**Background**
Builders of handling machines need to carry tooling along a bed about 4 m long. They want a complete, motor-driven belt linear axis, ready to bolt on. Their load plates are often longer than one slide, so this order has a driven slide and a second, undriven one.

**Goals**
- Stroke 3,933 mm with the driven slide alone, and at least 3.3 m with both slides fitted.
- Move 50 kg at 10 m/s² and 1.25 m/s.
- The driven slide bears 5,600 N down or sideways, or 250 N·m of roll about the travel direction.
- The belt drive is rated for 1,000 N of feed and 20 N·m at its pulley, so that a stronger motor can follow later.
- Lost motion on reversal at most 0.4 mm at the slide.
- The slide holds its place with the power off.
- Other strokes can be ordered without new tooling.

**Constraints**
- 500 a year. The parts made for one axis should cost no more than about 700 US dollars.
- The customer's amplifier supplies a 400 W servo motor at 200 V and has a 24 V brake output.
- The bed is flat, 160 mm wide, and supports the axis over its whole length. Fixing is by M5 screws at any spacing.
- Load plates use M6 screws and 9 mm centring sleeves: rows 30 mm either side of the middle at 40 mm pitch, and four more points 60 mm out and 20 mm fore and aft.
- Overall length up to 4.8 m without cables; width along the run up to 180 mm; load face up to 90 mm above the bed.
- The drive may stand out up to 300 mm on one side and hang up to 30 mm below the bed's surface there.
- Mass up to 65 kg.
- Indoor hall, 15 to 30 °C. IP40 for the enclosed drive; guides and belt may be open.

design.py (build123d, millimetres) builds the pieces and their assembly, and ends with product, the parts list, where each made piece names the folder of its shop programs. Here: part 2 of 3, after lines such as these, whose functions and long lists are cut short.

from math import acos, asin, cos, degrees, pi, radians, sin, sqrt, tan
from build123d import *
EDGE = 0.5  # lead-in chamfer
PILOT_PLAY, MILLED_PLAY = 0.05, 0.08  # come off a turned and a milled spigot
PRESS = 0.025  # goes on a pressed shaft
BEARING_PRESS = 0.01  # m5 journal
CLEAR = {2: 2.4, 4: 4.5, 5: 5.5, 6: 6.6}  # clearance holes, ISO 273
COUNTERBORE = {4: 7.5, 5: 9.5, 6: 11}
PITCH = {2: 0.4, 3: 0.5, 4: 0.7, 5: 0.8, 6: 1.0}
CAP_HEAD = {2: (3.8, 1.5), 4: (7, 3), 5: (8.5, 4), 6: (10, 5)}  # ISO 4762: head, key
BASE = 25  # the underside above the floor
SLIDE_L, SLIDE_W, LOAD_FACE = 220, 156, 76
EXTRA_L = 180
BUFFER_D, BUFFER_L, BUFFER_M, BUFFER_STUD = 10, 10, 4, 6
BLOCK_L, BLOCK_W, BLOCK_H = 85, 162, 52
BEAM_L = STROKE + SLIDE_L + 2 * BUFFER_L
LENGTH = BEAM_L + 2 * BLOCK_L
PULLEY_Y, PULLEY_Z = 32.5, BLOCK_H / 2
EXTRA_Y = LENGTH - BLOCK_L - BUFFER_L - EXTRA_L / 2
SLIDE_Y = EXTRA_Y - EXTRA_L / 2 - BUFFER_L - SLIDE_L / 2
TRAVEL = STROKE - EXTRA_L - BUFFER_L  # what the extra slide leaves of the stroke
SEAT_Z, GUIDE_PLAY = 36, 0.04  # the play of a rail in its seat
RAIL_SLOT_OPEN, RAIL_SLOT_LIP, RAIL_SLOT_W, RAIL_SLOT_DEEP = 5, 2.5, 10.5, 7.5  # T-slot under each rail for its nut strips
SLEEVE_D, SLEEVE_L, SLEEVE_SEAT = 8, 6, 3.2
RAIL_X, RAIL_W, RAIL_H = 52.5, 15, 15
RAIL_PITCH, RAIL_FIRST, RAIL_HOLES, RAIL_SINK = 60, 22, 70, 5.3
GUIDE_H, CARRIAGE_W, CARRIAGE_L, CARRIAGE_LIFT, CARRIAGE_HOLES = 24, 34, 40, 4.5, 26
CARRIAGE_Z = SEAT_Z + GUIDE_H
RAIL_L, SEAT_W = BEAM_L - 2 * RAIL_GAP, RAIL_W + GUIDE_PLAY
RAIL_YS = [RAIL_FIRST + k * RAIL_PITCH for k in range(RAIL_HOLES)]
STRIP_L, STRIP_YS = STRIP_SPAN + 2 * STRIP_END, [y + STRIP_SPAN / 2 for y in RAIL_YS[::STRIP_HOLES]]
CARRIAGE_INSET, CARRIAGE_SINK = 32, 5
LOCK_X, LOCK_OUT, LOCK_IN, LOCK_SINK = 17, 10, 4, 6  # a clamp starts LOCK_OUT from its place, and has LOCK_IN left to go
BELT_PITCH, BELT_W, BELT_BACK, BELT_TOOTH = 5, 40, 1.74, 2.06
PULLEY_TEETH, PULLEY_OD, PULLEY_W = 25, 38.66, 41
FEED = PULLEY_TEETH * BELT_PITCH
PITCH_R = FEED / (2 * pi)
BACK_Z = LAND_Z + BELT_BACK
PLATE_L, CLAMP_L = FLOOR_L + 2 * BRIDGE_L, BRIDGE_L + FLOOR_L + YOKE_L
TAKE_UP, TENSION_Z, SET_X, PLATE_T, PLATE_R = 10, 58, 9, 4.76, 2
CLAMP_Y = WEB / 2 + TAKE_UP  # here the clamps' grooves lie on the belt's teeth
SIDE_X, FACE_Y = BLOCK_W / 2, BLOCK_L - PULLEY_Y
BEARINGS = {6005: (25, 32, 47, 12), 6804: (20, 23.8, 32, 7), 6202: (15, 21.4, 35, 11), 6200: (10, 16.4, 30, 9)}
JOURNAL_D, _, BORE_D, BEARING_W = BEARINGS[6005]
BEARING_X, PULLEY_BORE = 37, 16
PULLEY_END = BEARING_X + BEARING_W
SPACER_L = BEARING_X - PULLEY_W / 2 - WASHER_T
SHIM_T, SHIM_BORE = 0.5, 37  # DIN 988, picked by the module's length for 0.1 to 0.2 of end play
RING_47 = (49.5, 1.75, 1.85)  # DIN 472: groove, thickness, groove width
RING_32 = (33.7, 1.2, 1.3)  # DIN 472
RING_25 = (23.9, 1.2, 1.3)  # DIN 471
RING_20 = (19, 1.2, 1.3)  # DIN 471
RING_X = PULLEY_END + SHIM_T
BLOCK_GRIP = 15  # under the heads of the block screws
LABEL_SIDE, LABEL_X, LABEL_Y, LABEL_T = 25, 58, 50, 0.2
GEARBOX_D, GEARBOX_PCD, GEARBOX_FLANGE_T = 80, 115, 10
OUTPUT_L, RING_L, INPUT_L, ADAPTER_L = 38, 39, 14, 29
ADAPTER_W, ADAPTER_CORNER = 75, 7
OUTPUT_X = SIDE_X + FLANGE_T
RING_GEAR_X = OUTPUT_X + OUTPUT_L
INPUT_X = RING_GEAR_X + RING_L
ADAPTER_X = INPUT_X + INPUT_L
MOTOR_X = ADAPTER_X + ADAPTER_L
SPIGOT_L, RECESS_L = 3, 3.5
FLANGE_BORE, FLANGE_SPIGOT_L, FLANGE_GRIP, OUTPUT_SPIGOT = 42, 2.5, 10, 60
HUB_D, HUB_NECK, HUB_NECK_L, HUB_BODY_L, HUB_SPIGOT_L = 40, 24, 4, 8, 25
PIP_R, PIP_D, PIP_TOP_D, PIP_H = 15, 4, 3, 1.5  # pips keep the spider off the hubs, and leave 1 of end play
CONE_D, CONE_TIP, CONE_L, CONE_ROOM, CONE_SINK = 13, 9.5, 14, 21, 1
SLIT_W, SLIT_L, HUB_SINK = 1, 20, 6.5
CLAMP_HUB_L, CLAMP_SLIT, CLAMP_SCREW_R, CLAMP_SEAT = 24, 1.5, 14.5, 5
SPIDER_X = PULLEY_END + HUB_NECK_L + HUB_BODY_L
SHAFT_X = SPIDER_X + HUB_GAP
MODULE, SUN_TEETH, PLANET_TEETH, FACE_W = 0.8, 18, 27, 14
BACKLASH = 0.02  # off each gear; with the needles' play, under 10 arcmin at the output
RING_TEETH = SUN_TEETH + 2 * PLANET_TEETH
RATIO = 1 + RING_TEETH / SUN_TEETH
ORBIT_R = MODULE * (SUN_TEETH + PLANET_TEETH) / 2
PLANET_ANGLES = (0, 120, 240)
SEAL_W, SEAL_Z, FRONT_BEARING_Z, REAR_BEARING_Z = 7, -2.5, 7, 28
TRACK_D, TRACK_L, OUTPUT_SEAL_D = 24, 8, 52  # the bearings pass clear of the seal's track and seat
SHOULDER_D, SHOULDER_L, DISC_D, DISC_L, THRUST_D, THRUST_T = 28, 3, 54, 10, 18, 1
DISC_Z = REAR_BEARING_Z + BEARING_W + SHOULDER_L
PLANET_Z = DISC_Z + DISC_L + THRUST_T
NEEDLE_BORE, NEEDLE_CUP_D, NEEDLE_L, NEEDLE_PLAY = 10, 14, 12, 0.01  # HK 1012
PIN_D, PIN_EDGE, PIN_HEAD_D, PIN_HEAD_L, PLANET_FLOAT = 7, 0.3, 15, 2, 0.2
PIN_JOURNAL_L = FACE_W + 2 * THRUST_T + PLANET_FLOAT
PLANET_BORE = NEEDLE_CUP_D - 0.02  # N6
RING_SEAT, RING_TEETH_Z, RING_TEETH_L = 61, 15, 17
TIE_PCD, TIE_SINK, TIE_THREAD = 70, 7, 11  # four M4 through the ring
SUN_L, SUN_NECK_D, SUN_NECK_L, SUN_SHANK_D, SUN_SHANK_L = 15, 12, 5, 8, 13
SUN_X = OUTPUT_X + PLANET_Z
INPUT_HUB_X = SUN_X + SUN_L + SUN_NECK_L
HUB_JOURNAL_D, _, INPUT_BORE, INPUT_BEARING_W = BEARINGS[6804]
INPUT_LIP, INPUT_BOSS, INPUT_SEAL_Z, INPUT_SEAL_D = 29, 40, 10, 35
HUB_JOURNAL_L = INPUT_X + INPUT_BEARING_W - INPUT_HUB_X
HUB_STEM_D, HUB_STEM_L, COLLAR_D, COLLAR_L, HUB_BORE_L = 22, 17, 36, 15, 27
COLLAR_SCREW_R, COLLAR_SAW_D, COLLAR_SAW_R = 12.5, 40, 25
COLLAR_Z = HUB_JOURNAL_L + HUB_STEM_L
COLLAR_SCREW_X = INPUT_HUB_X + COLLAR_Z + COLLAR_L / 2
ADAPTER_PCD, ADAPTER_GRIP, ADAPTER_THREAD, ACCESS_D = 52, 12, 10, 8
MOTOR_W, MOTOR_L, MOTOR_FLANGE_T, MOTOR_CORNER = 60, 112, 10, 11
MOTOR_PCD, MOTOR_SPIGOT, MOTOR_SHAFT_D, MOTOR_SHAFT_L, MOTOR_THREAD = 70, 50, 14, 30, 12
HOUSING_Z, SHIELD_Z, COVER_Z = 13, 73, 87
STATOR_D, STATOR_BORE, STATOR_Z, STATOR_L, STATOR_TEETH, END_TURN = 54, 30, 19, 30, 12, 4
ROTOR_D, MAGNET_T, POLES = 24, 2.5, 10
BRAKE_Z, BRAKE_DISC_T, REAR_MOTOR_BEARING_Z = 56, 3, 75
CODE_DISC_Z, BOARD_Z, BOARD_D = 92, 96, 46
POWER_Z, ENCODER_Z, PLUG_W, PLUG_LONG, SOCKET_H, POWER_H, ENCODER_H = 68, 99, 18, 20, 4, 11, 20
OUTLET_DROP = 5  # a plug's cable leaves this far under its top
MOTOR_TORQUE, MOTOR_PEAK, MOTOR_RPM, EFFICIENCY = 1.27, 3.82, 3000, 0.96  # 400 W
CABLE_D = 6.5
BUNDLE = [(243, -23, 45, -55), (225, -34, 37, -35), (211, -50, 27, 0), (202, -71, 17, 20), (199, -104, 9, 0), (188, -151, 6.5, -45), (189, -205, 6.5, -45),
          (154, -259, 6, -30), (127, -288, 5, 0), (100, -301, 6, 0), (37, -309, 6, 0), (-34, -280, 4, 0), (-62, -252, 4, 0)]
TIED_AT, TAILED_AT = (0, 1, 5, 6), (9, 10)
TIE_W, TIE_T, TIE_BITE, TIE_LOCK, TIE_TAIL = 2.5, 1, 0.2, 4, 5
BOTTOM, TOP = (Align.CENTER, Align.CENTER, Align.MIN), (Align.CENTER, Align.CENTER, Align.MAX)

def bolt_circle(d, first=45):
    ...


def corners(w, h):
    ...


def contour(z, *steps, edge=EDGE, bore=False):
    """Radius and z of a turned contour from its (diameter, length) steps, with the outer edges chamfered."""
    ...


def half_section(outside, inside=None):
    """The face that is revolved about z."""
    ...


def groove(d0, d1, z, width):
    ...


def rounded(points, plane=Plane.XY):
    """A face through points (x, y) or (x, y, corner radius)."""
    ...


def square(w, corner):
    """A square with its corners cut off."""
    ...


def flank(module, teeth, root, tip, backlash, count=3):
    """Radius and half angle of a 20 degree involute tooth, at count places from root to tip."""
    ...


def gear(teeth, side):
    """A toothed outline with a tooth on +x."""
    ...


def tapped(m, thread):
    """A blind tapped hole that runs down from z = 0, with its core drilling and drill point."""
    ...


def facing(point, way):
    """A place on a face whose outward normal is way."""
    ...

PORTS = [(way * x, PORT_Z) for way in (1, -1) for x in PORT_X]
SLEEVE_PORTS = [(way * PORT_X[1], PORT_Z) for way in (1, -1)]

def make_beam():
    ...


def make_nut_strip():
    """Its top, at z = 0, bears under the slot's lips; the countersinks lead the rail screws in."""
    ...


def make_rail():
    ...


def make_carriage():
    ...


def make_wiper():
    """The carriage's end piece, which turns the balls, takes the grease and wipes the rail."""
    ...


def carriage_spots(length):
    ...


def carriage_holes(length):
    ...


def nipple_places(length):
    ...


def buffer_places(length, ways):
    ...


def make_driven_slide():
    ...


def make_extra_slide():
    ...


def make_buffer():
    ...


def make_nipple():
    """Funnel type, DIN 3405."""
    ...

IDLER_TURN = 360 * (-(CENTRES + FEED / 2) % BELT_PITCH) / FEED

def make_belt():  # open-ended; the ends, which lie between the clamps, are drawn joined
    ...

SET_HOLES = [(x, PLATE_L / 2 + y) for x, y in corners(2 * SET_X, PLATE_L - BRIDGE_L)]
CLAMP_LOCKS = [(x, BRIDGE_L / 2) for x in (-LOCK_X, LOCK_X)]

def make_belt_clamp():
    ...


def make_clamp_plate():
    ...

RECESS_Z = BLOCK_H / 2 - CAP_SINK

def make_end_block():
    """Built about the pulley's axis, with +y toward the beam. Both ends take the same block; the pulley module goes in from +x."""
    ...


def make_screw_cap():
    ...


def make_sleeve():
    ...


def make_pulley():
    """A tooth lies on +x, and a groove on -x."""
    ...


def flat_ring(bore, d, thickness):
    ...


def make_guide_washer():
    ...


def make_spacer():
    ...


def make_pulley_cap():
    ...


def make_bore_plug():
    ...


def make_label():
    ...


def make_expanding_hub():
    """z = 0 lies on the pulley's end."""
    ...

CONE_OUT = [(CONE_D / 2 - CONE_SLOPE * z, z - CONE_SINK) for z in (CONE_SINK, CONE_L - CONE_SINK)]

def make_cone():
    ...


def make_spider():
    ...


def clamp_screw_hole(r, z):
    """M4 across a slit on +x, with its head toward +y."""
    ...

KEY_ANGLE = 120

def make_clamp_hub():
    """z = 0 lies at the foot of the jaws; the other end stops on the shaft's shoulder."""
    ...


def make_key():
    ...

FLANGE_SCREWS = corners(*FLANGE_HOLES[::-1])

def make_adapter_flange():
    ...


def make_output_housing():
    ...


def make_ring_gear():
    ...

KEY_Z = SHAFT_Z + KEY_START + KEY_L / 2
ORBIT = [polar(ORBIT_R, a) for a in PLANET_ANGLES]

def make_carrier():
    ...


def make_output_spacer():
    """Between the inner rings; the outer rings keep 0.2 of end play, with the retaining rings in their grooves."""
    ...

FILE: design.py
PIN_OUT = contour(0, (PIN_D + PRESS, DISC_L), (NEEDLE_BORE - NEEDLE_PLAY, PIN_JOURNAL_L), (PIN_HEAD_D, PIN_HEAD_L), edge=PIN_EDGE)


def make_planet_pin():
    """Pressed home to the journal's shoulder, which sets the planet's float."""
    with BuildPart() as pin:
        revolve(half_section(PIN_OUT), Axis.Z)
    return pin.part


PLANET_OUT, PLANET_IN = contour(0, (MODULE * (PLANET_TEETH + 2), FACE_W), edge=0.3), contour(0, (PLANET_BORE, FACE_W), edge=0.3, bore=True)


def tooth_room(teeth, z, length):
    """What the hob takes out of a blank."""
    with BuildPart() as room:
        with BuildSketch(Plane.XY.offset(z)):
            Circle(MODULE * teeth)
            add(gear(teeth, flank(MODULE, teeth, MODULE * (teeth / 2 - 1.25), MODULE * (teeth / 2 + 1) + 0.05, BACKLASH)), mode=Mode.SUBTRACT)
        extrude(amount=length)
    return room.part


def make_planet():
    with BuildPart() as planet:
        revolve(half_section(PLANET_OUT, PLANET_IN), Axis.Z)
        add(tooth_room(PLANET_TEETH, 0, FACE_W), mode=Mode.SUBTRACT)
    return planet.part


def make_needle_bearing():  # cup, cage and needles are drawn as one ring
    with BuildPart() as bearing:
        add(flat_ring(NEEDLE_BORE, NEEDLE_CUP_D, NEEDLE_L))
        fillet(bearing.edges().filter_by(GeomType.CIRCLE).group_by(SortBy.RADIUS)[-1], EDGE)
    return bearing.part


SUN_OUT = contour(0, (MODULE * (SUN_TEETH + 2), SUN_L), (SUN_NECK_D, SUN_NECK_L), (SUN_SHANK_D + PRESS, SUN_SHANK_L), edge=0.3)


def make_sun():
    with BuildPart() as sun:
        revolve(half_section(SUN_OUT), Axis.Z)
        add(tooth_room(SUN_TEETH, 0, SUN_L), mode=Mode.SUBTRACT)
    return sun.part


INPUT_HUB_L = COLLAR_Z + COLLAR_L
# The sun, pressed in first, widens the journal by 0.01, so its bearing has C3 clearance.
INPUT_HUB_OUT = contour(0, (HUB_JOURNAL_D + BEARING_PRESS, HUB_JOURNAL_L), (HUB_STEM_D, HUB_STEM_L), (COLLAR_D, COLLAR_L), edge=0.3)
INPUT_HUB_IN = contour(0, (SUN_SHANK_D, INPUT_HUB_L - HUB_BORE_L), (MOTOR_SHAFT_D, HUB_BORE_L), bore=True)
HUB_GROOVE = HUB_JOURNAL_L - INPUT_BEARING_W - RING_20[2]
COLLAR_SCREW_Z = COLLAR_Z + COLLAR_L / 2


def make_input_hub():
    with BuildPart() as hub:
        revolve(half_section(INPUT_HUB_OUT, INPUT_HUB_IN), Axis.Z)
        revolve(groove(RING_20[0], COLLAR_D, HUB_GROOVE, RING_20[2]), Axis.Z, mode=Mode.SUBTRACT)
        with Locations((COLLAR_D / 2, 0, COLLAR_Z)):  # the cross cut frees half of the collar
            Box(COLLAR_D, COLLAR_D, CLAMP_SLIT, align=TOP, mode=Mode.SUBTRACT)
        with BuildSketch(Plane.XZ):
            with Locations((COLLAR_SAW_R, COLLAR_SCREW_Z + COLLAR_L / 2)):
                SlotCenterToCenter(COLLAR_L, COLLAR_SAW_D, rotation=90)
        extrude(amount=CLAMP_SLIT / 2, both=True, mode=Mode.SUBTRACT)
        add(clamp_screw_hole(COLLAR_SCREW_R, COLLAR_SCREW_Z), mode=Mode.SUBTRACT)
    return hub.part


INPUT_OUT = contour(-SPIGOT_L, (RING_SEAT - PILOT_PLAY, SPIGOT_L), (GEARBOX_D, INPUT_L), (INPUT_BOSS - PILOT_PLAY, SPIGOT_L))
INPUT_IN = contour(-SPIGOT_L, (INPUT_LIP, SPIGOT_L), (INPUT_BORE, INPUT_SEAL_Z), (INPUT_SEAL_D, INPUT_L + SPIGOT_L - INPUT_SEAL_Z), bore=True)


def make_input_housing():
    with BuildPart() as housing:
        revolve(half_section(INPUT_OUT, INPUT_IN), Axis.Z)
        revolve(groove(0, RING_32[0], INPUT_BEARING_W, RING_32[2]), Axis.Z, mode=Mode.SUBTRACT)
        with Locations(*[(x, y, INPUT_L) for x, y in bolt_circle(TIE_PCD)]):
            CounterBoreHole(CLEAR[4] / 2, COUNTERBORE[4] / 2, TIE_SINK)
        with Locations(*[(x, y, INPUT_L) for x, y in bolt_circle(ADAPTER_PCD, 0)]):
            add(tapped(4, ADAPTER_THREAD), mode=Mode.SUBTRACT)
    return housing.part


ACCESS_Z = COLLAR_SCREW_X - ADAPTER_X


def make_motor_adapter():
    with BuildPart() as adapter:
        extrude(rounded(square(ADAPTER_W, ADAPTER_CORNER)), ADAPTER_L)
        revolve(half_section(contour(0, (INPUT_BOSS, ADAPTER_L - RECESS_L), (MOTOR_SPIGOT, RECESS_L), bore=True)), Axis.Z, mode=Mode.SUBTRACT)
        with Locations(*[(x, y, ADAPTER_L) for x, y in bolt_circle(ADAPTER_PCD, 0)]):
            CounterBoreHole(CLEAR[4] / 2, COUNTERBORE[4] / 2, ADAPTER_L - ADAPTER_GRIP)
        with Locations(*[(x, y, ADAPTER_L) for x, y in bolt_circle(MOTOR_PCD)]):
            add(tapped(5, MOTOR_THREAD), mode=Mode.SUBTRACT)
        with Locations(facing((COLLAR_SCREW_R, ADAPTER_W / 2, ACCESS_Z), (0, 1, 0))):  # for the key of the collar's screw
            Hole(ACCESS_D / 2, ADAPTER_W / 2)
    return adapter.part


def make_access_plug():
    with BuildPart() as plug:
        revolve(half_section(contour(-6, (ACCESS_D + 0.15, 6), (ACCESS_D + 3, 1.2), edge=0.4)), Axis.Z)
    return plug.part


# ---------------------------------------------------------------- servo motor, bought complete; z from its mounting face
def motor_section(z):
    with BuildSketch(Plane.XY.offset(z)) as section:
        Polygon(*square(MOTOR_W, MOTOR_CORNER), align=None)
        with Locations(*bolt_circle(MOTOR_PCD)):
            Circle(5, mode=Mode.SUBTRACT)
    return section.sketch


def on_side(z, out=0):
    """A place on the motor's connector side, with y along the motor."""
    return Plane((0, -MOTOR_W / 2 - out, z), x_dir=(1, 0, 0), z_dir=(0, -1, 0)).location


def make_motor_flange():
    with BuildPart() as flange:
        with BuildSketch():
            RectangleRounded(MOTOR_W, MOTOR_W, 5)
        extrude(amount=MOTOR_FLANGE_T)
        extrude(motor_section(MOTOR_FLANGE_T), HOUSING_Z - MOTOR_FLANGE_T)
        Cylinder((MOTOR_SPIGOT - PILOT_PLAY) / 2, SPIGOT_L, align=TOP)
        chamfer(flange.edges().sort_by(Axis.Z)[0], EDGE)
        with Locations((0, 0, HOUSING_Z)):
            CounterBoreHole(9, BEARINGS[6202][2] / 2, BEARINGS[6202][3])
        with Locations(*bolt_circle(MOTOR_PCD)):
            Hole(CLEAR[5] / 2)
    return flange.part


LEAD_Z, LEAD_D = STATOR_Z + STATOR_L + END_TURN - 1, 6


def make_motor_housing():
    with BuildPart() as housing:
        extrude(motor_section(HOUSING_Z), SHIELD_Z - HOUSING_Z)
        chamfer([edge for k in (0, -1) for edge in housing.faces().sort_by(Axis.Z)[k].outer_wire().edges()], 0.4)
        Hole(STATOR_D / 2)
        with Locations(on_side(POWER_Z - 2)):
            Hole(LEAD_D / 2, 6)
    return housing.part


def make_stator():
    with BuildPart() as stator:
        with BuildSketch(Plane.XY.offset(STATOR_Z)):
            Circle(STATOR_D / 2)
            Circle(STATOR_D / 2 - 3, mode=Mode.SUBTRACT)
            with PolarLocations(STATOR_D / 2 - 7, STATOR_TEETH):
                Rectangle(11, 4)
            with PolarLocations(STATOR_BORE / 2, STATOR_TEETH):
                Rectangle(2.4, 6.5)
            Circle(STATOR_BORE / 2, mode=Mode.SUBTRACT)
        extrude(amount=STATOR_L)
    return stator.part


def make_winding():
    """A coil on each tooth, and the ring that connects them."""
    with BuildPart() as coil:
        with BuildSketch(Plane.YZ.offset(STATOR_BORE / 2 + 1.3)):
            with Locations((0, STATOR_Z + STATOR_L / 2)):
                SlotOverall(STATOR_L + 2 * END_TURN, 8.2, rotation=90)
                Rectangle(4.1, STATOR_L, mode=Mode.SUBTRACT)
        extrude(amount=7)
    with BuildPart() as winding:
        with PolarLocations(0, STATOR_TEETH):
            add(coil.part)
        revolve(groove(STATOR_D - 12, STATOR_D - 2, LEAD_Z - 1, 1.5), Axis.Z)
    return winding.part


def make_rotor():
    with BuildPart() as rotor:
        revolve(half_section(contour(
            -MOTOR_SHAFT_L, (MOTOR_SHAFT_D - 0.01, MOTOR_SHAFT_L - 1), (15, HOUSING_Z + 1), (18, STATOR_Z - HOUSING_Z), (ROTOR_D, STATOR_L),
            (13, REAR_MOTOR_BEARING_Z - STATOR_Z - STATOR_L), (10, COVER_Z + 1 - REAR_MOTOR_BEARING_Z), (6, CODE_DISC_Z - COVER_Z), edge=0.3)), Axis.Z)
    return rotor.part


def make_magnet():
    with BuildPart() as magnet:
        revolve(groove(ROTOR_D, ROTOR_D + 2 * MAGNET_T, STATOR_Z + 0.5, STATOR_L - 1), Axis.Z)
        with PolarLocations(ROTOR_D / 2 + MAGNET_T, POLES):
            Box(1.6 * MAGNET_T, 1.2, 2 * MOTOR_L, mode=Mode.SUBTRACT)
    return magnet.part


def make_brake_body():
    """Coil pot, and back plate on three posts."""
    pot = BRAKE_Z + BRAKE_DISC_T + 2.2
    with BuildPart() as brake:
        revolve(groove(18, 44, pot, SHIELD_Z - pot), Axis.Z)
        revolve(groove(25, 38, pot + 2.5, SHIELD_Z - pot), Axis.Z, mode=Mode.SUBTRACT)
        with Locations(on_side(POWER_Z - 1.5)):
            Hole(LEAD_D / 2, MOTOR_W / 2 - 17)
        revolve(groove(20, 44, BRAKE_Z, 2), Axis.Z)
        with Locations((0, 0, BRAKE_Z)):
            with PolarLocations(20, 3):
                Cylinder(1.8, pot - BRAKE_Z, align=BOTTOM)
    return brake.part


def make_brake_coil():
    with BuildPart() as coil:
        revolve(groove(25, 38, BRAKE_Z + BRAKE_DISC_T + 4.7, 6), Axis.Z)
    return coil.part


def make_brake_disc():
    with BuildPart() as disc:
        revolve(groove(13, 35, BRAKE_Z + 2.1, BRAKE_DISC_T), Axis.Z)
        revolve(groove(13, 17, BRAKE_Z, 9), Axis.Z)
    return disc.part


def make_motor_shield():
    with BuildPart() as shield:
        extrude(motor_section(SHIELD_Z), COVER_Z - SHIELD_Z)
        chamfer(shield.faces().sort_by(Axis.Z)[-1].outer_wire().edges(), 0.4)
        with Locations(facing((0, 0, SHIELD_Z), (0, 0, -1))):
            CounterBoreHole(10, BEARINGS[6200][2] / 2, REAR_MOTOR_BEARING_Z + BEARINGS[6200][3] - SHIELD_Z)
        with Locations((0, 0, COVER_Z)):
            with PolarLocations(BOARD_D / 2 - 3, 3):
                Cylinder(2, BOARD_Z - COVER_Z, align=BOTTOM)
    return shield.part


def make_code_disc():
    with BuildPart() as disc:
        revolve(groove(6, 12, COVER_Z + 1, CODE_DISC_Z - COVER_Z - 1), Axis.Z)
        revolve(groove(6, 32, CODE_DISC_Z, 1), Axis.Z)
    return disc.part


def make_encoder_board():
    with BuildPart() as board:
        with Locations((0, 0, BOARD_Z)):
            Cylinder(BOARD_D / 2, 1.6, align=BOTTOM)
    return board.part


def make_encoder_parts():
    """Signal chip, line driver, turn counter and lead socket."""
    with BuildPart() as parts:
        for x, y, w, length, h in ((0, 3, 10, 10, 1.5), (12, 3, 4, 6, 1.7), (-12, 3, 5, 5, 1), (0, -14, 10, 5, 5)):
            with Locations((x, y, BOARD_Z + 1.6)):
                Box(w, length, h, align=BOTTOM)
        with Locations((0, -3, BOARD_Z + 1.6)):
            Box(30, 24, 0.1, align=BOTTOM)
    return parts.part


def make_encoder_cover():
    with BuildPart() as cover:
        extrude(motor_section(COVER_Z), MOTOR_L - COVER_Z)
        chamfer(cover.faces().sort_by(Axis.Z)[-1].outer_wire().edges(), 0.8)
        with Locations((0, 0, COVER_Z)):
            Cylinder(STATOR_D / 2, MOTOR_L - COVER_Z - 2, align=BOTTOM, mode=Mode.SUBTRACT)
        with Locations(on_side(ENCODER_Z + 2)):
            Hole(LEAD_D / 2, 6)
    return cover.part


PLUG_SCREWS = [(PLUG_W / 2 - 2.5, PLUG_LONG / 2 - 2.5), (2.5 - PLUG_W / 2, 2.5 - PLUG_LONG / 2)]


def make_socket():
    """Keyed by a cut corner."""
    with BuildPart() as socket:
        with BuildSketch():
            RectangleRounded(PLUG_W + 2, PLUG_LONG + 2, 2)
        extrude(amount=SOCKET_H)
        with BuildSketch(Plane.XY.offset(SOCKET_H)):
            Polygon((-4, -5), (4, -5), (4, 3), (2, 5), (-4, 5), align=None)
        extrude(amount=3)
        Hole(LEAD_D / 2 + 0.5)
        with Locations(*PLUG_SCREWS):
            Hole(2 / 2)
    return socket.part


def angled_plug(height):
    """Its cable leaves toward the motor's flange."""
    with BuildPart() as plug:
        with BuildSketch():
            RectangleRounded(PLUG_W, PLUG_LONG, 2)
        extrude(amount=height)
        fillet(plug.edges().group_by(Axis.Z)[-1], 1.5)
        with Locations(facing((0, -PLUG_LONG / 2, height - OUTLET_DROP), (0, -1, 0))):
            Cylinder(CABLE_D / 2 + 1.25, 4, align=BOTTOM)
        with Locations(facing((0, -PLUG_LONG / 2 - 4, height - OUTLET_DROP), (0, -1, 0))):
            Hole(CABLE_D / 2, 10)
        with BuildSketch():
            Polygon((-4, -5), (4, -5), (4, 3), (2, 5), (-4, 5), align=None)
            offset(amount=0.1)
        extrude(amount=3.2, mode=Mode.SUBTRACT)
        with Locations(*[(x, y, height) for x, y in PLUG_SCREWS]):
            CounterBoreHole(CLEAR[2] / 2, 2.2, height - 4.5)
    return plug.part


def make_power_plug():
    return angled_plug(POWER_H)


def make_encoder_plug():
    return angled_plug(ENCODER_H)


def make_cable_tie(tail=0):
    """Drawn tight on both cables, with its lock at one side and what is left of its tail."""
    with BuildPart() as tie:
        with BuildSketch():
            SlotCenterToCenter(CABLE_D, CABLE_D + 2 * (TIE_T - TIE_BITE))
            SlotCenterToCenter(CABLE_D, CABLE_D - 2 * TIE_BITE, mode=Mode.SUBTRACT)
        extrude(amount=TIE_W / 2, both=True)
        with Locations((-CABLE_D / 2, CABLE_D / 2 + TIE_T / 2, 0)):
            Box(TIE_LOCK, TIE_LOCK - 1, TIE_LOCK, align=(Align.CENTER, Align.MIN, Align.CENTER))
            Box(TIE_T, TIE_LOCK + tail, TIE_W, align=(Align.CENTER, Align.MIN, Align.CENTER))
    return tie.part


# ---------------------------------------------------------------- standard parts
def make_cap_screw(m, length):
    head, key = CAP_HEAD[m]
    with BuildPart() as screw:
        tip, rim = 0.6 * PITCH[m], m / 10
        revolve(half_section([(m / 2 - tip, -length), (m / 2, tip - length), (m / 2, 0), (head / 2, 0), (head / 2, m - rim), (head / 2 - rim, m)]), Axis.Z)
        with BuildSketch(Plane.XY.offset(m)):
            RegularPolygon(key / 2, 6, major_radius=False)
        extrude(amount=-0.55 * m, mode=Mode.SUBTRACT)
    return screw.part


def make_set_screw(m, length):
    with BuildPart() as screw:
        revolve(half_section([(0.38 * m, -length), (m / 2, 0.12 * m - length), (m / 2, 0)]), Axis.Z)
        with BuildSketch():
            RegularPolygon(m / 4, 6, major_radius=False)
        extrude(amount=-0.6 * m, mode=Mode.SUBTRACT)
    return screw.part


def ball_row(size, play=0.0):  # the balls and their cage are drawn as one ring on the outer race
    bore, _, d, width = BEARINGS[size]
    with BuildPart() as row:
        with Locations((0, 0, width / 2)):
            Torus((bore + d) / 4, (d - bore) / 7 + play)
    return row.part


def make_inner_ring(size):
    bore, d, _, width = BEARINGS[size]
    with BuildPart() as ring:
        add(flat_ring(bore, d, width))
        add(ball_row(size, 0.05), mode=Mode.SUBTRACT)
    return ring.part


def make_outer_ring(size):
    _, inner, d, width = BEARINGS[size]
    with BuildPart() as ring:
        add(flat_ring(inner + 0.1, d, width))
        chamfer(ring.edges().filter_by(GeomType.CIRCLE).group_by(SortBy.RADIUS)[-1], 0.3)
        add(ball_row(size))
    return ring.part


def make_retaining_ring(sizes, reach):
    """In its groove; reach is its width, inward for a bore and (negative) outward for a shaft."""
    seat, thickness, _ = sizes
    with BuildPart() as ring:
        with BuildSketch():
            Circle(max(seat / 2, seat / 2 - reach))
            Circle(min(seat / 2, seat / 2 - reach), mode=Mode.SUBTRACT)
            with Locations((seat / 2, 0)):
                Rectangle(seat, 2 * abs(reach), mode=Mode.SUBTRACT)
            with Locations(*[(sqrt((seat / 2 - reach * 0.6) ** 2 - (1.7 * reach) ** 2), way * 1.7 * reach) for way in (1, -1)]):
                Circle(abs(reach) / 4.5, mode=Mode.SUBTRACT)
        extrude(amount=thickness)
    return ring.part


def make_lip_seal(shaft, bore):
    """DIN 3760 A, with its back at z = 0."""
    a, b = shaft / 2, bore / 2
    with BuildPart() as seal:
        revolve(half_section([(a + 1, 0), (b, 0), (b, SEAL_W), (b - 1.2, SEAL_W), (b - 1.2, 1.5), (a + 2.2, 1.5), (a + 2.2, SEAL_W - 1)],
                             [(a + 1, 3), (a, SEAL_W - 2.6), (a, SEAL_W - 2), (a + 0.8, SEAL_W - 1)]), Axis.Z)
    return seal.part


# ---------------------------------------------------------------- places
BEAM = Pos(0, BLOCK_L, BASE)
NEAR, FAR = Pos(0, PULLEY_Y, BASE + PULLEY_Z), Pos(0, LENGTH - PULLEY_Y, BASE + PULLEY_Z) * Rot(0, 0, 180)
ENDS = (NEAR, FAR)
SLIDE, EXTRA = Pos(0, SLIDE_Y, BASE), Pos(0, EXTRA_Y, BASE)
SLIDES = ((SLIDE, SLIDE_L), (EXTRA, EXTRA_L))
CLAMPS = [SLIDE * Rot(0, 0, turn) * Pos(0, CLAMP_Y, 0) for turn in (180, 0)]
CARRIAGES = [place * Pos(x, y, SEAT_Z) for place, length in SLIDES for x, y in carriage_spots(length)]


def along(x, end=NEAR, way=1):
    """On a pulley's axis, way * x from the beam's middle, with z pointing outward."""
    return end * Pos(way * x, 0, 0) * Rot(0, 90 * way, 0)


def each_side(x):
    return [along(x, end, way) for end in ENDS for way in (1, -1)]


GEARBOX, INPUT, ADAPTER, MOTOR = along(OUTPUT_X), along(INPUT_X), along(ADAPTER_X), along(MOTOR_X)
SOCKETS = [MOTOR * on_side(z) for z in (POWER_Z, ENCODER_Z)]
FLIP = Rot(180, 0, 0)


def bundle(k):
    """The plane across the cable bundle at its k-th point; the two cables lie on its x axis."""
    way = (Vector(BUNDLE[min(k + 1, len(BUNDLE) - 1)][:3]) - Vector(BUNDLE[max(k - 1, 0)][:3])).normalized()
    across = Vector(0, 0, 1).cross(way).normalized()
    twist = radians(BUNDLE[k][3])
    return Plane(BUNDLE[k][:3], x_dir=across * cos(twist) + way.cross(across) * sin(twist), z_dir=way)


if __name__ == "__main__":
    rail, strip, carriage, wiper, buffer, nipple = make_rail(), make_nut_strip(), make_carriage(), make_wiper(), make_buffer(), make_nipple()
    block, sleeve, pulley, washer, spacer = make_end_block(), make_sleeve(), make_pulley(), make_guide_washer(), make_spacer()
    cap, plug, screw_cap, clamp, clamp_plate = make_pulley_cap(), make_bore_plug(), make_screw_cap(), make_belt_clamp(), make_clamp_plate()
    inner, outer, bore_ring, shim = make_inner_ring(6005), make_outer_ring(6005), make_retaining_ring(RING_47, 4.4), flat_ring(SHIM_BORE, BORE_D - 0.1, SHIM_T)

    planet, pin, needles, thrust = make_planet(), make_planet_pin(), make_needle_bearing(), flat_ring(NEEDLE_BORE + 0.1, THRUST_D, THRUST_T)
    socket, tie, tailed_tie, set_screw = make_socket(), make_cable_tie(), make_cable_tie(TIE_TAIL), make_set_screw(5, 10)
    SCREWS = {"Rail screw": (4, 16), "Carriage screw": (4, 16), "Block screw": (5, 30), "Tension screw": (6, 90), "Lock screw": (5, 16), "Cone screw": (6, 30),
              "Clamp screw": (4, 14), "Flange screw": (5, 20), "Gearbox screw": (6, 25), "Housing screw": (4, 55), "Adapter screw": (4, 20), "Motor screw": (5, 20), "Plug screw": (2, 8)}
    screw = {name: make_cap_screw(*size) for name, size in SCREWS.items()}
    assembly = Compound(children=[
        BEAM * make_beam(),  # Beam-1
        *[BEAM * Pos(x, 0, SEAT_Z) * rail for x in (-RAIL_X, RAIL_X)],  # Rail
        *[BEAM * Pos(x, y, SEAT_Z + RAIL_H - RAIL_SINK) * screw["Rail screw"] for x in (-RAIL_X, RAIL_X) for y in RAIL_YS],  # Rail screw
        *[BEAM * Pos(x, y, SEAT_Z - RAIL_SLOT_LIP) * strip for x in (-RAIL_X, RAIL_X) for y in STRIP_YS],  # Nut strip
        *[end * block for end in ENDS],  # End block
        *[end * facing((x, FACE_Y - SLEEVE_L / 2, z - PULLEY_Z), (0, 1, 0)) * sleeve for end in ENDS for x, z in SLEEVE_PORTS],  # Locating sleeve
        *[end * facing((x, FACE_Y - BLOCK_GRIP, z - PULLEY_Z), (0, -1, 0)) * screw["Block screw"] for end in ENDS for x, z in PORTS],  # Block screw
        *[end * facing((x, -PULLEY_Y, z - PULLEY_Z), (0, -1, 0)) * screw_cap for end in ENDS for x, z in PORTS],  # Screw cap
        *[end * Rot(turn, 0, 0) * Rot(0, 90, 0) * pulley for end, turn in ((NEAR, 0), (FAR, 180 - IDLER_TURN))],  # Pulley
        *[place * washer for place in each_side(PULLEY_W / 2)],  # Guide washer
        *[place * spacer for place in each_side(BEARING_X - SPACER_L)],  # Bearing spacer
        *[place * inner for place in each_side(BEARING_X)],  # Pulley bearing inner
        *[place * outer for place in each_side(BEARING_X)],  # Pulley bearing outer
        *[along(PULLEY_END, end) * shim for end in ENDS],  # Shim
        *[along(RING_X, end) * bore_ring for end in ENDS],  # Block retaining ring
        *[end * Pos(0, 0, RECESS_Z) * cap for end in ENDS],  # Pulley cap
        *[place * plug for place in each_side(SIDE_X)[1:]],  # Bore plug
        Pos(LABEL_X, LABEL_Y, BASE + BLOCK_H) * make_label(),  # Warning label-1
        NEAR * Plane.YZ.offset(-BELT_W / 2).location * make_belt(),  # Belt-1
        SLIDE * make_driven_slide(),  # Driven slide-1
        EXTRA * make_extra_slide(),  # Extra slide-1
        *[place * carriage for place in CARRIAGES],  # Carriage
        *[place * Rot(0, 0, turn) * Pos(0, CARRIAGE_L / 2, 0) * wiper for place in CARRIAGES for turn in (0, 180)],  # Carriage wiper
        *[place * Pos(x, y, LOAD_FACE - CARRIAGE_SINK) * screw["Carriage screw"] for place, length in SLIDES for x, y in carriage_holes(length)],  # Carriage screw
        *[place * spot * nipple for place, length in SLIDES for spot in nipple_places(length)],  # Grease nipple
        *[place * spot * buffer for (place, length), ways in zip(SLIDES, ((-1, 1), (1,))) for spot in buffer_places(length, ways)],  # Buffer
        *[place * clamp for place in CLAMPS],  # Belt clamp
        *[place * Pos(0, PLATE_L / 2, BACK_Z) * clamp_plate for place in CLAMPS],  # Clamp plate
        *[place * Pos(x, y, BACK_Z + PLATE_T + 10) * set_screw for place in CLAMPS for x, y in SET_HOLES],  # Set screw
        *[place * facing((0, CLAMP_L, TENSION_Z), (0, 1, 0)) * screw["Tension screw"] for place in CLAMPS],  # Tension screw
        *[place * Pos(x, y, LOAD_FACE - LOCK_SINK) * screw["Lock screw"] for place in CLAMPS for x, y in CLAMP_LOCKS],  # Lock screw
        along(PULLEY_END) * make_expanding_hub(),  # Expanding hub-1
        along(PULLEY_END - HUB_SPIGOT_L + CONE_SINK) * make_cone(),  # Cone-1
        along(SPIDER_X - HUB_SINK) * screw["Cone screw"],  # Cone screw-1
        along(SPIDER_X + PIP_H) * make_spider(),  # Spider-1
        along(SHAFT_X) * make_clamp_hub(),  # Clamp hub-1
        along(SHAFT_X) * facing((CLAMP_SCREW_R, CLAMP_SEAT, CLAMP_HUB_L / 2), (0, 1, 0)) * screw["Clamp screw"],  # Clamp screw-1
        GEARBOX * Pos(0, 0, KEY_Z) * Rot(0, 0, KEY_ANGLE) * make_key(),  # Key-1
        along(SIDE_X) * make_adapter_flange(),  # Adapter flange-1
        *[along(SIDE_X + FLANGE_GRIP) * Pos(x, y) * screw["Flange screw"] for x, y in FLANGE_SCREWS],  # Flange screw
        GEARBOX * make_output_housing(),  # Output housing-1
        *[GEARBOX * Pos(x, y, GEARBOX_FLANGE_T) * screw["Gearbox screw"] for x, y in bolt_circle(GEARBOX_PCD)],  # Gearbox screw
        GEARBOX * Pos(0, 0, SEAL_Z) * make_lip_seal(TRACK_D, OUTPUT_SEAL_D),  # Output seal-1
        *[GEARBOX * Pos(0, 0, z) * inner for z in (FRONT_BEARING_Z, REAR_BEARING_Z)],  # Output bearing inner
        *[GEARBOX * Pos(0, 0, z) * outer for z in (FRONT_BEARING_Z, REAR_BEARING_Z)],  # Output bearing outer
        *[GEARBOX * Pos(0, 0, z) * bore_ring for z in (FRONT_BEARING_Z + BEARING_W, REAR_BEARING_Z - RING_47[1])],  # Housing retaining ring
        GEARBOX * make_carrier(),  # Carrier-1
        GEARBOX * Pos(0, 0, FRONT_BEARING_Z + BEARING_W) * make_output_spacer(),  # Output spacer-1
        GEARBOX * Pos(0, 0, FRONT_BEARING_Z - RING_25[1]) * make_retaining_ring(RING_25, -3),  # Carrier retaining ring-1
        *[GEARBOX * Pos(x, y, DISC_Z) * pin for x, y in ORBIT],  # Planet pin
        *[GEARBOX * Pos(x, y, z) * thrust for x, y in ORBIT for z in (PLANET_Z - THRUST_T, PLANET_Z + FACE_W + PLANET_FLOAT)],  # Thrust washer
        *[GEARBOX * Pos(x, y, PLANET_Z + (FACE_W - NEEDLE_L) / 2) * needles for x, y in ORBIT],  # Needle set
        *[GEARBOX * Rot(0, 0, a) * Pos(ORBIT_R, 0, PLANET_Z) * planet for a in PLANET_ANGLES],  # Planet
        along(RING_GEAR_X) * make_ring_gear(),  # Ring gear-1
        along(SUN_X) * make_sun(),  # Sun-1
        along(INPUT_HUB_X) * make_input_hub(),  # Input hub-1
        along(COLLAR_SCREW_X) * facing((COLLAR_SCREW_R, CLAMP_SEAT, 0), (0, 1, 0)) * screw["Clamp screw"],  # Clamp screw-2
        INPUT * make_input_housing(),  # Input housing-1
        INPUT * make_inner_ring(6804),  # Input bearing inner-1
        INPUT * make_outer_ring(6804),  # Input bearing outer-1
        INPUT * Pos(0, 0, INPUT_BEARING_W) * make_retaining_ring(RING_32, 3.2),  # Input retaining ring-1
        INPUT * Pos(0, 0, -RING_20[1]) * make_retaining_ring(RING_20, -2.3),  # Hub retaining ring-1
        INPUT * Pos(0, 0, INPUT_SEAL_Z + SEAL_W) * FLIP * make_lip_seal(HUB_STEM_D, INPUT_SEAL_D),  # Input seal-1
        *[INPUT * Pos(x, y, INPUT_L - TIE_SINK) * screw["Housing screw"] for x, y in bolt_circle(TIE_PCD)],  # Housing screw
        ADAPTER * make_motor_adapter(),  # Motor adapter-1
        *[ADAPTER * Pos(x, y, ADAPTER_GRIP) * screw["Adapter screw"] for x, y in bolt_circle(ADAPTER_PCD, 0)],  # Adapter screw
        ADAPTER * facing((COLLAR_SCREW_R, ADAPTER_W / 2, ACCESS_Z), (0, 1, 0)) * make_access_plug(),  # Access plug-1
        MOTOR * make_motor_flange(),  # Motor flange-1
        MOTOR * make_motor_housing(),  # Motor housing-1
        MOTOR * make_stator(),  # Motor stator-1
        MOTOR * make_winding(),  # Motor winding-1
        MOTOR * make_rotor(),  # Motor rotor-1
        MOTOR * make_magnet(),  # Motor magnet-1
        MOTOR * Pos(0, 0, HOUSING_Z - BEARINGS[6202][3]) * make_inner_ring(6202),  # Motor front bearing inner-1
        MOTOR * Pos(0, 0, HOUSING_Z - BEARINGS[6202][3]) * make_outer_ring(6202),  # Motor front bearing outer-1
        MOTOR * Pos(0, 0, REAR_MOTOR_BEARING_Z) * make_inner_ring(6200),  # Motor rear bearing inner-1
        MOTOR * Pos(0, 0, REAR_MOTOR_BEARING_Z) * make_outer_ring(6200),  # Motor rear bearing outer-1
        MOTOR * make_brake_body(),  # Brake body-1
        MOTOR * make_brake_coil(),  # Brake coil-1
        MOTOR * make_brake_disc(),  # Brake disc-1
        MOTOR * make_motor_shield(),  # Motor end shield-1
        MOTOR * make_code_disc(),  # Encoder disc-1
        MOTOR * make_encoder_board(),  # Encoder board-1
        MOTOR * make_encoder_parts(),  # Encoder chips-1
        MOTOR * make_encoder_cover(),  # Encoder cover-1
        *[place * socket for place in SOCKETS],  # Motor socket
        *[MOTOR * Pos(x, y, MOTOR_FLANGE_T) * screw["Motor screw"] for x, y in bolt_circle(MOTOR_PCD)],  # Motor screw
        SOCKETS[0] * Pos(0, 0, SOCKET_H) * make_power_plug(),  # Power plug-1
        SOCKETS[1] * Pos(0, 0, SOCKET_H) * make_encoder_plug(),  # Encoder plug-1
        *[place * Pos(x, y, SOCKET_H + 4.5) * screw["Plug screw"] for place in SOCKETS for x, y in PLUG_SCREWS],  # Plug screw
        *[bundle(k).location * tie for k in TIED_AT],  # Cable tie
        *[bundle(k).location * tailed_tie for k in TAILED_AT],  # Long cable tie
    ])

    def all_of(name, first=1, last=None):
        return [f"{name}-{k}" for k in range(first, (last or first) + 1)]

    def at(place):
        return list(place.position)

    def made(folder, material, finish, **more):
        return {"folder": folder, "material": material, "finish": finish, **more}

    def bought(name, material, finish, grams, **more):
        return {"bought": name, "material": material, "finish": finish, "grams": grams, **more}

    def thread(m, start, end, male=False):
        return {"male": male, "d": m, "pitch": PITCH[m], "from": list(start), "to": list(end)}

    def put(names, way, travel):
        return {"put": [names] if isinstance(names, str) else names, "from": way, "travel": travel}

    UP, RIGHT, LEFT, AWAY, TOWARD = [0, 0, 1], [1, 0, 0], [-1, 0, 0], [0, 1, 0], [0, -1, 0]
    ANODISED, SERVO, GUIDE = "aluminium", "AC servo motor 200 V 400 W, 60 mm frame, with 24 V brake and absolute encoder", "ball carriage size 15 with wipers"
    ROTOR_PARTS = ["Motor rotor-1", "Motor magnet-1", "Motor front bearing inner-1", "Motor rear bearing inner-1", "Brake disc-1", "Encoder disc-1"]
    STATOR_PARTS = ["Motor flange-1", "Motor housing-1", "Motor stator-1", "Motor winding-1", "Motor front bearing outer-1", "Motor rear bearing outer-1", "Brake body-1",
                    "Brake coil-1", "Motor end shield-1", "Encoder board-1", "Encoder chips-1", "Encoder cover-1", *all_of("Motor socket", 1, 2)]
    PULL = RATIO * EFFICIENCY / (PITCH_R / 1000)  # newtons at the slide for each N m at the motor

    def pulley_parts(k):
        return [f"Pulley-{k}", *[copy for name in ("Guide washer", "Bearing spacer", "Pulley bearing inner") for copy in all_of(name, 2 * k - 1, 2 * k)]]

    def guide_parts(k):
        return [*all_of("Carriage", 4 * k - 3, 4 * k), *all_of("Carriage wiper", 8 * k - 7, 8 * k), *all_of("Carriage screw", 16 * k - 15, 16 * k), *all_of("Grease nipple", 4 * k - 3, 4 * k)]

    def end_steps(k, out):
        """A pulley takes both its bearings on the press, and slides into its block as far as the shoulder; then the block goes onto the beam."""
        sides = ((2 * k - 1, RIGHT if k == 1 else LEFT), (2 * k, LEFT if k == 1 else RIGHT))
        mouth = sides[0][1]
        return [
            {"group": f"pulley module {k}", "steps": [
                {"put": [f"Pulley-{k}"]}, *[put(f"{name}-{j}", way, 40) for j, way in sides for name in ("Guide washer", "Bearing spacer")],
                *[put([f"Pulley bearing inner-{j}", f"Pulley bearing outer-{j}"], way, 40) for j, way in sides]]},
            {"group": f"end {k}", "steps": [{"put": [f"End block-{k}"]}, put(f"@pulley module {k}", mouth, 140), put(f"Shim-{k}", mouth, 40), put(f"Block retaining ring-{k}", mouth, 40)]},
            put(all_of("Locating sleeve", 2 * k - 1, 2 * k), out, 10), put(f"@end {k}", out, 20), put(all_of("Block screw", 4 * k - 3, 4 * k), out, 110),
            put(all_of("Screw cap", 4 * k - 3, 4 * k), out, 10)]

    def planet_steps(k):
        """A planet takes its bearing, and is stacked between two washers on its pin, which stands on its head."""
        return [
            {"group": f"planet wheel {k}", "steps": [{"put": [f"Planet-{k}"]}, put(f"Needle set-{k}", LEFT, 20)]},
            {"group": f"planet stack {k}", "steps": [
                {"put": [f"Planet pin-{k}"]}, put(f"Thrust washer-{2 * k}", LEFT, 30), put(f"@planet wheel {k}", LEFT, 30), put(f"Thrust washer-{2 * k - 1}", LEFT, 15)]}]

    def strand(side, start, end):
        """One cable of the bundle, from its plug to its free end."""
        planes = [bundle(k).offset(run) for k in range(len(BUNDLE)) for run in ((-TIE_W, TIE_W) if k in TIED_AT + TAILED_AT else (0,))]
        points = [*start, *[(p.origin + p.x_dir * side * CABLE_D / 2, p.z_dir) for p in planes], *end]
        return {"d": CABLE_D, "finish": "black rubber", "through": [["frame", list(p), list(way)] for p, way in points]}

    def lead(d, finish, *points):
        """A lead inside the motor, in the motor's own coordinates."""
        return {"d": d, "finish": finish, "through": [["frame", at(MOTOR * Pos(p)), list(Vector(way).rotate(Axis.Y, 90))] for p, way in points]}

    power_exit, encoder_exit = [(place * Pos(0, 4 - PLUG_LONG / 2, SOCKET_H + h - OUTLET_DROP)).position for place, h in zip(SOCKETS, (POWER_H, ENCODER_H))]
    FLOOR = CABLE_D / 2

    product = {
        "name": "Heavy-duty toothed belt axis 160, stroke 3933, with extra slide, gearbox and servo motor",
        "yearly": 500,
        "pieces": {
            "Beam": made("beam", "aluminium 6063-T6", ANODISED),
            "Nut strip": made("nut_strip", "steel C45", "blackened steel"),
            "End block": made("end_block", "aluminium 6061-T6", ANODISED),
            "Locating sleeve": made("sleeve", "free-cutting steel 11SMnPb30", "blackened steel"),
            "Pulley": made("pulley", "stainless steel 303", "stainless steel"),
            "Guide washer": made("guide_washer", "stainless steel 303", "stainless steel"),
            "Bearing spacer": made("spacer", "free-cutting steel 11SMnPb30", "blackened steel"),
            "Pulley cap": made("pulley_cap", "ABS", "#0a80f0 plastic"),
            "Bore plug": made("bore_plug", "TPE", "black plastic"),
            "Driven slide": made("driven_slide", "aluminium 6063-T6", ANODISED),
            "Extra slide": made("extra_slide", "aluminium 6063-T6", ANODISED),
            "Belt clamp": made("belt_clamp", "stainless steel 304", "stainless steel"),
            "Clamp plate": made("clamp_plate", "mild steel S235", "zinc steel"),
            "Expanding hub": made("expanding_hub", "aluminium 7075-T6", "aluminium"),
            "Cone": made("cone", "free-cutting steel 11SMnPb30", "blackened steel", threads=[thread(6, (0, 0, 0), (0, 0, CONE_OUT[-1][1]))]),
            "Spider": made("spider", "TPU", "#c0281e plastic"),
            "Clamp hub": made("clamp_hub", "aluminium 7075-T6", "aluminium"),
            "Adapter flange": made("adapter_flange", "aluminium 6061-T6", ANODISED),
            "Output housing": made("output_housing", "aluminium 6061-T6", ANODISED),
            "Carrier": made("carrier", "alloy steel 42CrMo4", "steel"),
            "Output spacer": made("output_spacer", "free-cutting steel 11SMnPb30", "blackened steel"),
            "Planet pin": made("planet_pin", "case-hardening steel 16MnCr5", "steel"),
            # No machine here finishes teeth after a quench, so all three gears are cut to size in steel that is heat-treated before
            "Planet": made("planet", "alloy steel 42CrMo4", "steel"),
            "Ring gear": made("ring_gear", "alloy steel 42CrMo4", "blackened steel"),
            "Sun": made("sun", "alloy steel 42CrMo4", "steel"),
            "Input hub": made("input_hub", "alloy steel 42CrMo4", "steel"),
            "Input housing": made("input_housing", "aluminium 6061-T6", ANODISED),
            "Motor adapter": made("motor_adapter", "aluminium 6061-T6", ANODISED),
            "Rail": bought(f"profile rail size 15 x {RAIL_L}", "hardened steel", "steel", 5900),
            "Carriage": bought(GUIDE, "hardened steel", "steel", 130, threads=[thread(4, (x, y, GUIDE_H), (x, y, GUIDE_H - 7)) for x, y in corners(CARRIAGE_HOLES, CARRIAGE_HOLES)]),
            "Carriage wiper": bought(GUIDE, "acetal (POM)", "black plastic", 8),
            "Grease nipple": bought("grease nipple DIN 3405 M6", "steel", "zinc steel", 2, threads=[thread(6, (0, 0, 0), (0, 0, -6), True)]),
            "Buffer": bought("polyurethane buffer 10 x 10, 90 Shore A, with M4 stud", "TPU", "black rubber", 2, threads=[thread(BUFFER_M, (0, 0, 0), (0, 0, -BUFFER_STUD), True)]),
            "Belt": bought("open-ended toothed belt HTD 5M, 40 wide, glass cords", "rubber CR", "black rubber", 1400),
            "Warning label": bought("self-adhesive warning triangle 25", "PVC", "#e8cc28 plastic", 0.1),
            "Screw cap": bought("counterbore cap for M5, 9.5 x 2.5", "LDPE", "black plastic", 0.2),
            **{f"Pulley bearing {ring}": bought("sealed ball bearing 6005-2RS, 25 x 47 x 12, greased for life", "bearing steel 100Cr6", "steel", grams) for ring, grams in (("inner", 28), ("outer", 52))},
            **{f"{name} bearing {ring}": {"bought": f"BEARING {size}"} for name, size in (("Output", 6005), ("Input", 6804)) for ring in ("inner", "outer")},
            "Shim": bought("shim DIN 988 37 x 47 x 0.5", "spring steel", "steel", 2.6),
            "Thrust washer": bought("hardened shim washer 10 x 18 x 1", "spring steel", "steel", 1.4),
            **{f"{name} retaining ring": bought(f"circlip {size}", "spring steel", "blackened steel", grams, flexible=True) for name, size, grams in (
                ("Block", "DIN 472 47 x 1.75", 7.5), ("Housing", "DIN 472 47 x 1.75", 7.5), ("Input", "DIN 472 32 x 1.2", 2.2), ("Carrier", "DIN 471 25 x 1.2", 1.9), ("Hub", "DIN 471 20 x 1.2", 1.3))},
            "Output seal": bought("shaft seal DIN 3760 A 24 x 52 x 7", "rubber NBR", "black rubber", 18),
            "Input seal": bought("shaft seal DIN 3760 A 22 x 35 x 7", "rubber FKM", "#8a3a1c rubber", 7),
            "Needle set": bought("drawn cup needle roller bearing HK 1012, caged, 10 x 14 x 12", "bearing steel 100Cr6", "steel", 5),
            "Key": bought("parallel key DIN 6885 A 6 x 6 x 20", "steel C45", "steel", 5),
            "Access plug": bought("blanking plug 8", "LDPE", "black plastic", 0.4),
            "Motor flange": bought(SERVO, "aluminium", "black paint", 95),
            "Motor housing": bought(SERVO, "aluminium", "black paint", 170),
            "Motor stator": bought(SERVO, "steel", "steel", 225),
            "Motor winding": bought(SERVO, "copper", "copper", 120),
            "Motor rotor": bought(SERVO, "steel", "steel", 210),
            "Motor magnet": bought(SERVO, "neodymium", "nickel", 40),
            **{f"Motor {name} bearing {ring}": bought(SERVO, "bearing steel 100Cr6", "steel", grams) for name, ring, grams in (
                ("front", "inner", 14), ("front", "outer", 31), ("rear", "inner", 9), ("rear", "outer", 23))},
            "Brake body": bought(SERVO, "steel", "zinc steel", 110),
            "Brake coil": bought(SERVO, "copper", "copper", 25),
            "Brake disc": bought(SERVO, "steel", "dark grey paint", 18),
            "Motor end shield": bought(SERVO, "aluminium", "black paint", 100),
            "Encoder disc": bought(SERVO, "glass", "chrome", 4),
            "Encoder board": bought(SERVO, "FR4", "#1c6b35 plastic", 5),
            "Encoder chips": bought(SERVO, "plastic", "black plastic", 1),
            "Encoder cover": bought(SERVO, "PBT-GF30", "black plastic", 45),
            "Motor socket": bought(SERVO, "PBT-GF30 V0", "black plastic", 4, threads=[thread(2, (x, y, SOCKET_H), (x, y, 0)) for x, y in PLUG_SCREWS]),
            "Power plug": bought("angled servo power plug, 6 poles, 250 V 10 A", "PBT-GF30 V0", "black plastic", 12),
            "Encoder plug": bought("angled encoder plug, 9 poles", "PBT-GF30 V0", "black plastic", 12),
            "Cable tie": bought("cable tie 2.5 x 100", "PA6", "black plastic", 0.3),
            "Long cable tie": bought("cable tie 2.5 x 140", "PA6", "black plastic", 0.4),
            "Set screw": {"bought": "ISO4026 M5x10"},
            **{name: {"bought": f"ISO4762 M{m}x{length}", "finish": "blackened steel"} for name, (m, length) in SCREWS.items()},
        },
        "bodies": {
            "frame": ["Beam-1"],
            "slide": ["Driven slide-1", *guide_parts(1), *all_of("Buffer", 1, 4), *all_of("Belt clamp", 1, 2), *all_of("Clamp plate", 1, 2), *all_of("Set screw", 1, 8),
                      *all_of("Tension screw", 1, 2), *all_of("Lock screw", 1, 4)],
            "extra slide": ["Extra slide-1", *guide_parts(2), *all_of("Buffer", 5, 6)],
            "drive shaft": [*pulley_parts(1), "Expanding hub-1", "Cone-1", "Cone screw-1", "Spider-1", "Clamp hub-1", "Clamp screw-1", "Key-1", "Carrier-1", "Carrier retaining ring-1",
                            *all_of("Output bearing inner", 1, 2), "Output spacer-1", *all_of("Planet pin", 1, 3), *all_of("Thrust washer", 1, 6)],
            "idler": pulley_parts(2),
            **{f"planet {k}": [f"Planet-{k}", f"Needle set-{k}"] for k in (1, 2, 3)},
            "rotor": ["Sun-1", "Input hub-1", "Clamp screw-2", "Input bearing inner-1", "Hub retaining ring-1", *ROTOR_PARTS],
        },
        # The screws go in with threadlocker: cone screw 10 N m, clamp screws 4.5 N m, rail screws 3 N m, lock screws 2.5 N m, set screws 1 N m.
        # The tension screws set each strand to PRETENSION, so that the short one stays taut under the whole FEED_FORCE.
        # The gearbox is filled with grease, and the ring gear's two faces take flange sealant.
        "joins": [
            *[[f"Pulley bearing inner-{j}", f"Pulley-{(j + 1) // 2}", "press"] for j in (1, 2, 3, 4)],
            *[[f"Screw cap-{j}", f"End block-{(j + 3) // 4}", "press"] for j in range(1, 9)],
            *[[f"Pulley cap-{k}", f"End block-{k}", "snap"] for k in (1, 2)],
            *[[f"Bore plug-{j}", f"End block-{k}", "press"] for j, k in ((1, 1), (2, 2), (3, 2))],
            ["Warning label-1", "End block-1", "glue"],
            ["Expanding hub-1", "Pulley-1", "clamp"],  # the cone spreads the slit spigot inside the bore; it is drawn unspread
            ["Spider-1", "Expanding hub-1", "press"], ["Spider-1", "Clamp hub-1", "press"], ["Clamp hub-1", "Carrier-1", "clamp"],
            *[[f"Output bearing inner-{j}", "Carrier-1", "press"] for j in (1, 2)],
            *[[f"Planet pin-{k}", "Carrier-1", "press"] for k in (1, 2, 3)],
            *[[f"Needle set-{k}", f"Planet-{k}", "press"] for k in (1, 2, 3)],
            ["Output seal-1", "Output housing-1", "press"], ["Input seal-1", "Input housing-1", "press"], ["Access plug-1", "Motor adapter-1", "press"],
            ["Sun-1", "Input hub-1", "press"], ["Input bearing inner-1", "Input hub-1", "press"], ["Input hub-1", "Motor rotor-1", "clamp"],
        ],
        "joints": [
            # From the drive block to the parked extra slide; with that slide taken off, the whole stroke.
            {"name": "travel", "type": "slide", "on": "frame", "moves": "slide", "at": [0, SLIDE_Y, BASE + CARRIAGE_Z], "axis": AWAY, "range": [-TRAVEL, 0]},
            # The extra slide has no drive: it stays where it is, until a customer's load plate ties it to the driven one.
            {"name": "extra slide", "type": "slide", "on": "frame", "moves": "extra slide", "at": [0, EXTRA_Y, BASE + CARRIAGE_Z], "axis": AWAY, "range": [-TRAVEL, 0], "after": {"travel": -TRAVEL}},
            {"name": "drive pulley", "type": "hinge", "on": "frame", "moves": "drive shaft", "at": at(NEAR), "axis": RIGHT},
            {"name": "idler pulley", "type": "hinge", "on": "frame", "moves": "idler", "at": at(FAR), "axis": RIGHT},
            *[{"name": f"planet {k}", "type": "hinge", "on": "drive shaft", "moves": f"planet {k}", "at": at(GEARBOX * Pos(x, y, PLANET_Z + FACE_W / 2)), "axis": RIGHT} for k, (x, y) in enumerate(ORBIT, 1)],
            {"name": "motor", "type": "hinge", "on": "frame", "moves": "rotor", "at": at(MOTOR), "axis": RIGHT},
        ],
        # The buffers end a run at up to 0.3 m/s. The controller brakes for limits that lie RESERVE inside them, and parks at creep speed.
        # Limit switches (in the side slots) and shock absorbers are accessories, which the machine's builder picks for his load.
        "stops": [{"joint": "travel", "at": -TRAVEL, "between": ["Buffer-1", "End block-1"]}, {"joint": "travel", "at": 0, "between": ["Buffer-3", "Extra slide-1"]},
                  {"joint": "extra slide", "at": 0, "between": ["Buffer-5", "End block-2"]}],
        # Power runs from the motor through sun, planets, pulley and belt to the slide; the couples are listed from the slide back
        "couples": [
            {"follows": "drive pulley", "drive": "travel", "ratio": -360 / FEED, "between": ["Belt clamp-1", "Pulley-1"], "belt": "Belt-1"},
            {"follows": "idler pulley", "drive": "travel", "ratio": -360 / FEED, "between": ["Belt clamp-2", "Pulley-2"], "belt": "Belt-1"},
            *[{"follows": f"planet {k}", "drive": "drive pulley", "ratio": -RING_TEETH / PLANET_TEETH, "between": [f"Planet-{k}", "Ring gear-1"], "planet": True} for k in (1, 2, 3)],
            {"follows": "motor", "drive": "drive pulley", "ratio": RATIO, "between": ["Sun-1", "Planet-1"], "planet": True},
        ],
        "drives": [{"joint": "travel", "by": ["Motor stator-1", "Motor rotor-1"], "rated": round(MOTOR_TORQUE * PULL), "peak": round(MOTOR_PEAK * PULL), "speed": MOTOR_RPM / 60 / RATIO * FEED, "brake": True}],
        "tools": [{"on": "Driven slide-1", "at": [0, SLIDE_Y, BASE + LOAD_FACE], "payload_kg": 50}],  # what this motor moves at 10 m/s2; the guides bear more
        # Supplies, all from the servo amplifier in its own cabinet:
        #   inverter, 3 x 200 V, 2.8 A rated, 8.4 A peak -> stator coils, by the power cable (6 x 0.5 mm2; its earth core goes to the motor's frame)
        #   brake output, 24 V, 0.3 A -> brake coil, by a pair in the power cable; the brake closes without current
        #   encoder supply, 5 V, 0.15 A, and 3.6 V backup -> encoder board, by the encoder cable, with its RS-485 pair
        #   The amplifier limits the current and trips on overload.
        #   The emergency stop acts on the amplifier's two torque-off inputs and drops the brake. The axis has no switches: its limits are set in software.
        "cables": [
            strand(-1, [(power_exit, LEFT), (power_exit + Vector(-12, 0, 0), LEFT)], [((-85, -204, FLOOR), (-0.55, 0.83, 0)), ((-132, -145, FLOOR), (-0.65, 0.76, 0))]),
            strand(1, [(encoder_exit, LEFT), (encoder_exit + Vector(-42, -0.5, 0), LEFT)], [((-109, -201, FLOOR), (-0.7, 0.7, 0))]),
            lead(2.4, "red rubber", ((-1.2, -24.5, LEAD_Z), (0, 0, 1)), ((-1.2, -24.6, POWER_Z - 9), (0, 0, 1)), ((-1.2, -33, POWER_Z - 1.5), (0, -1, 0))),
            lead(1.5, "yellow rubber", ((1.3, -22, POWER_Z - 1.5), (0, -1, 0)), ((1.3, -33, POWER_Z - 1.5), (0, -1, 0))),
            lead(2.4, "grey rubber", ((0, -16.5, ENCODER_Z + 1), (0, -1, 0)), ((0, -33, ENCODER_Z + 1), (0, -1, 0))),
        ],
        "order": [
            # A rod pushes the nut strips into their slots in pairs; a pin through the rail draws each into line for its first screw.
            # Both rails are pushed against the -x flanks of their seats, and screwed down from the middle outward.
            {"put": ["Beam-1"]}, *[put([f"Nut strip-{k}", f"Nut strip-{k + len(STRIP_YS)}"], AWAY, BEAM_L + STRIP_L - y) for k, y in enumerate(STRIP_YS, 1)],
            put(all_of("Rail", 1, 2), UP, 30), put(all_of("Rail screw", 1, 2 * RAIL_HOLES), UP, 30),
            *[put([f"Carriage-{k}", *all_of("Carriage wiper", 2 * k - 1, 2 * k)], AWAY, 460) for k in (3, 4, 1, 2, 7, 8, 5, 6)],
            # A draw tape pulls the belt through the open beam; its ends are led round the pulleys as the blocks go on.
            put(all_of("Belt clamp", 1, 2), UP, 40), {"put": ["Belt-1"], "in_place": "threaded"},
            *end_steps(1, TOWARD), *end_steps(2, AWAY),
            put("Clamp plate-1", TOWARD, 70), put("Clamp plate-2", AWAY, 70), put(all_of("Set screw", 1, 8), UP, 20),
            {"group": "driven slide", "steps": [{"put": ["Driven slide-1"]}, put(all_of("Buffer", 1, 2), TOWARD, 10), put(all_of("Buffer", 3, 4), AWAY, 10),
                                                put(["Grease nipple-1", "Grease nipple-4"], RIGHT, 10), put(all_of("Grease nipple", 2, 3), LEFT, 10)]},
            # Each slide is pushed toward +x, until its datum shoulder lies on the carriages, and screwed down.
            put("@driven slide", UP, 40), put(all_of("Carriage screw", 1, 16), UP, 30),
            put("Tension screw-1", TOWARD, 110), put("Tension screw-2", AWAY, 110), put(all_of("Lock screw", 1, 4), UP, 30),
            {"group": "second slide", "steps": [{"put": ["Extra slide-1"]}, put(all_of("Buffer", 5, 6), AWAY, 10),
                                                put(["Grease nipple-5", "Grease nipple-8"], RIGHT, 10), put(all_of("Grease nipple", 6, 7), LEFT, 10)]},
            put("@second slide", UP, 40), put(all_of("Carriage screw", 17, 32), UP, 30),
            {"group": "expander", "steps": [{"put": ["Expanding hub-1"]}, put("Cone-1", LEFT, 20), put("Cone screw-1", RIGHT, 55)]},
            put("@expander", RIGHT, 70), put("Spider-1", RIGHT, 30), put("Adapter flange-1", RIGHT, 20), put(all_of("Flange screw", 1, 4), RIGHT, 40),
            *[step for k in (1, 2, 3) for step in planet_steps(k)],
            {"group": "planet carrier", "steps": [{"put": ["Carrier-1"]}, put(["Output bearing inner-2", "Output bearing outer-2"], LEFT, 75), put("Output spacer-1", LEFT, 65),
                                                  *[put(f"@planet stack {k}", RIGHT, 20) for k in (1, 2, 3)]]},
            {"group": "input shaft", "steps": [{"put": ["Input hub-1"]}, put("Sun-1", LEFT, 20)]},
            {"group": "input side", "steps": [{"put": ["Input housing-1"]}, put(["Input bearing inner-1", "Input bearing outer-1"], RIGHT, 25), put("Input retaining ring-1", RIGHT, 15),
                                              put("Input seal-1", RIGHT, 15), put("@input shaft", RIGHT, 50), put("Hub retaining ring-1", LEFT, 30)]},
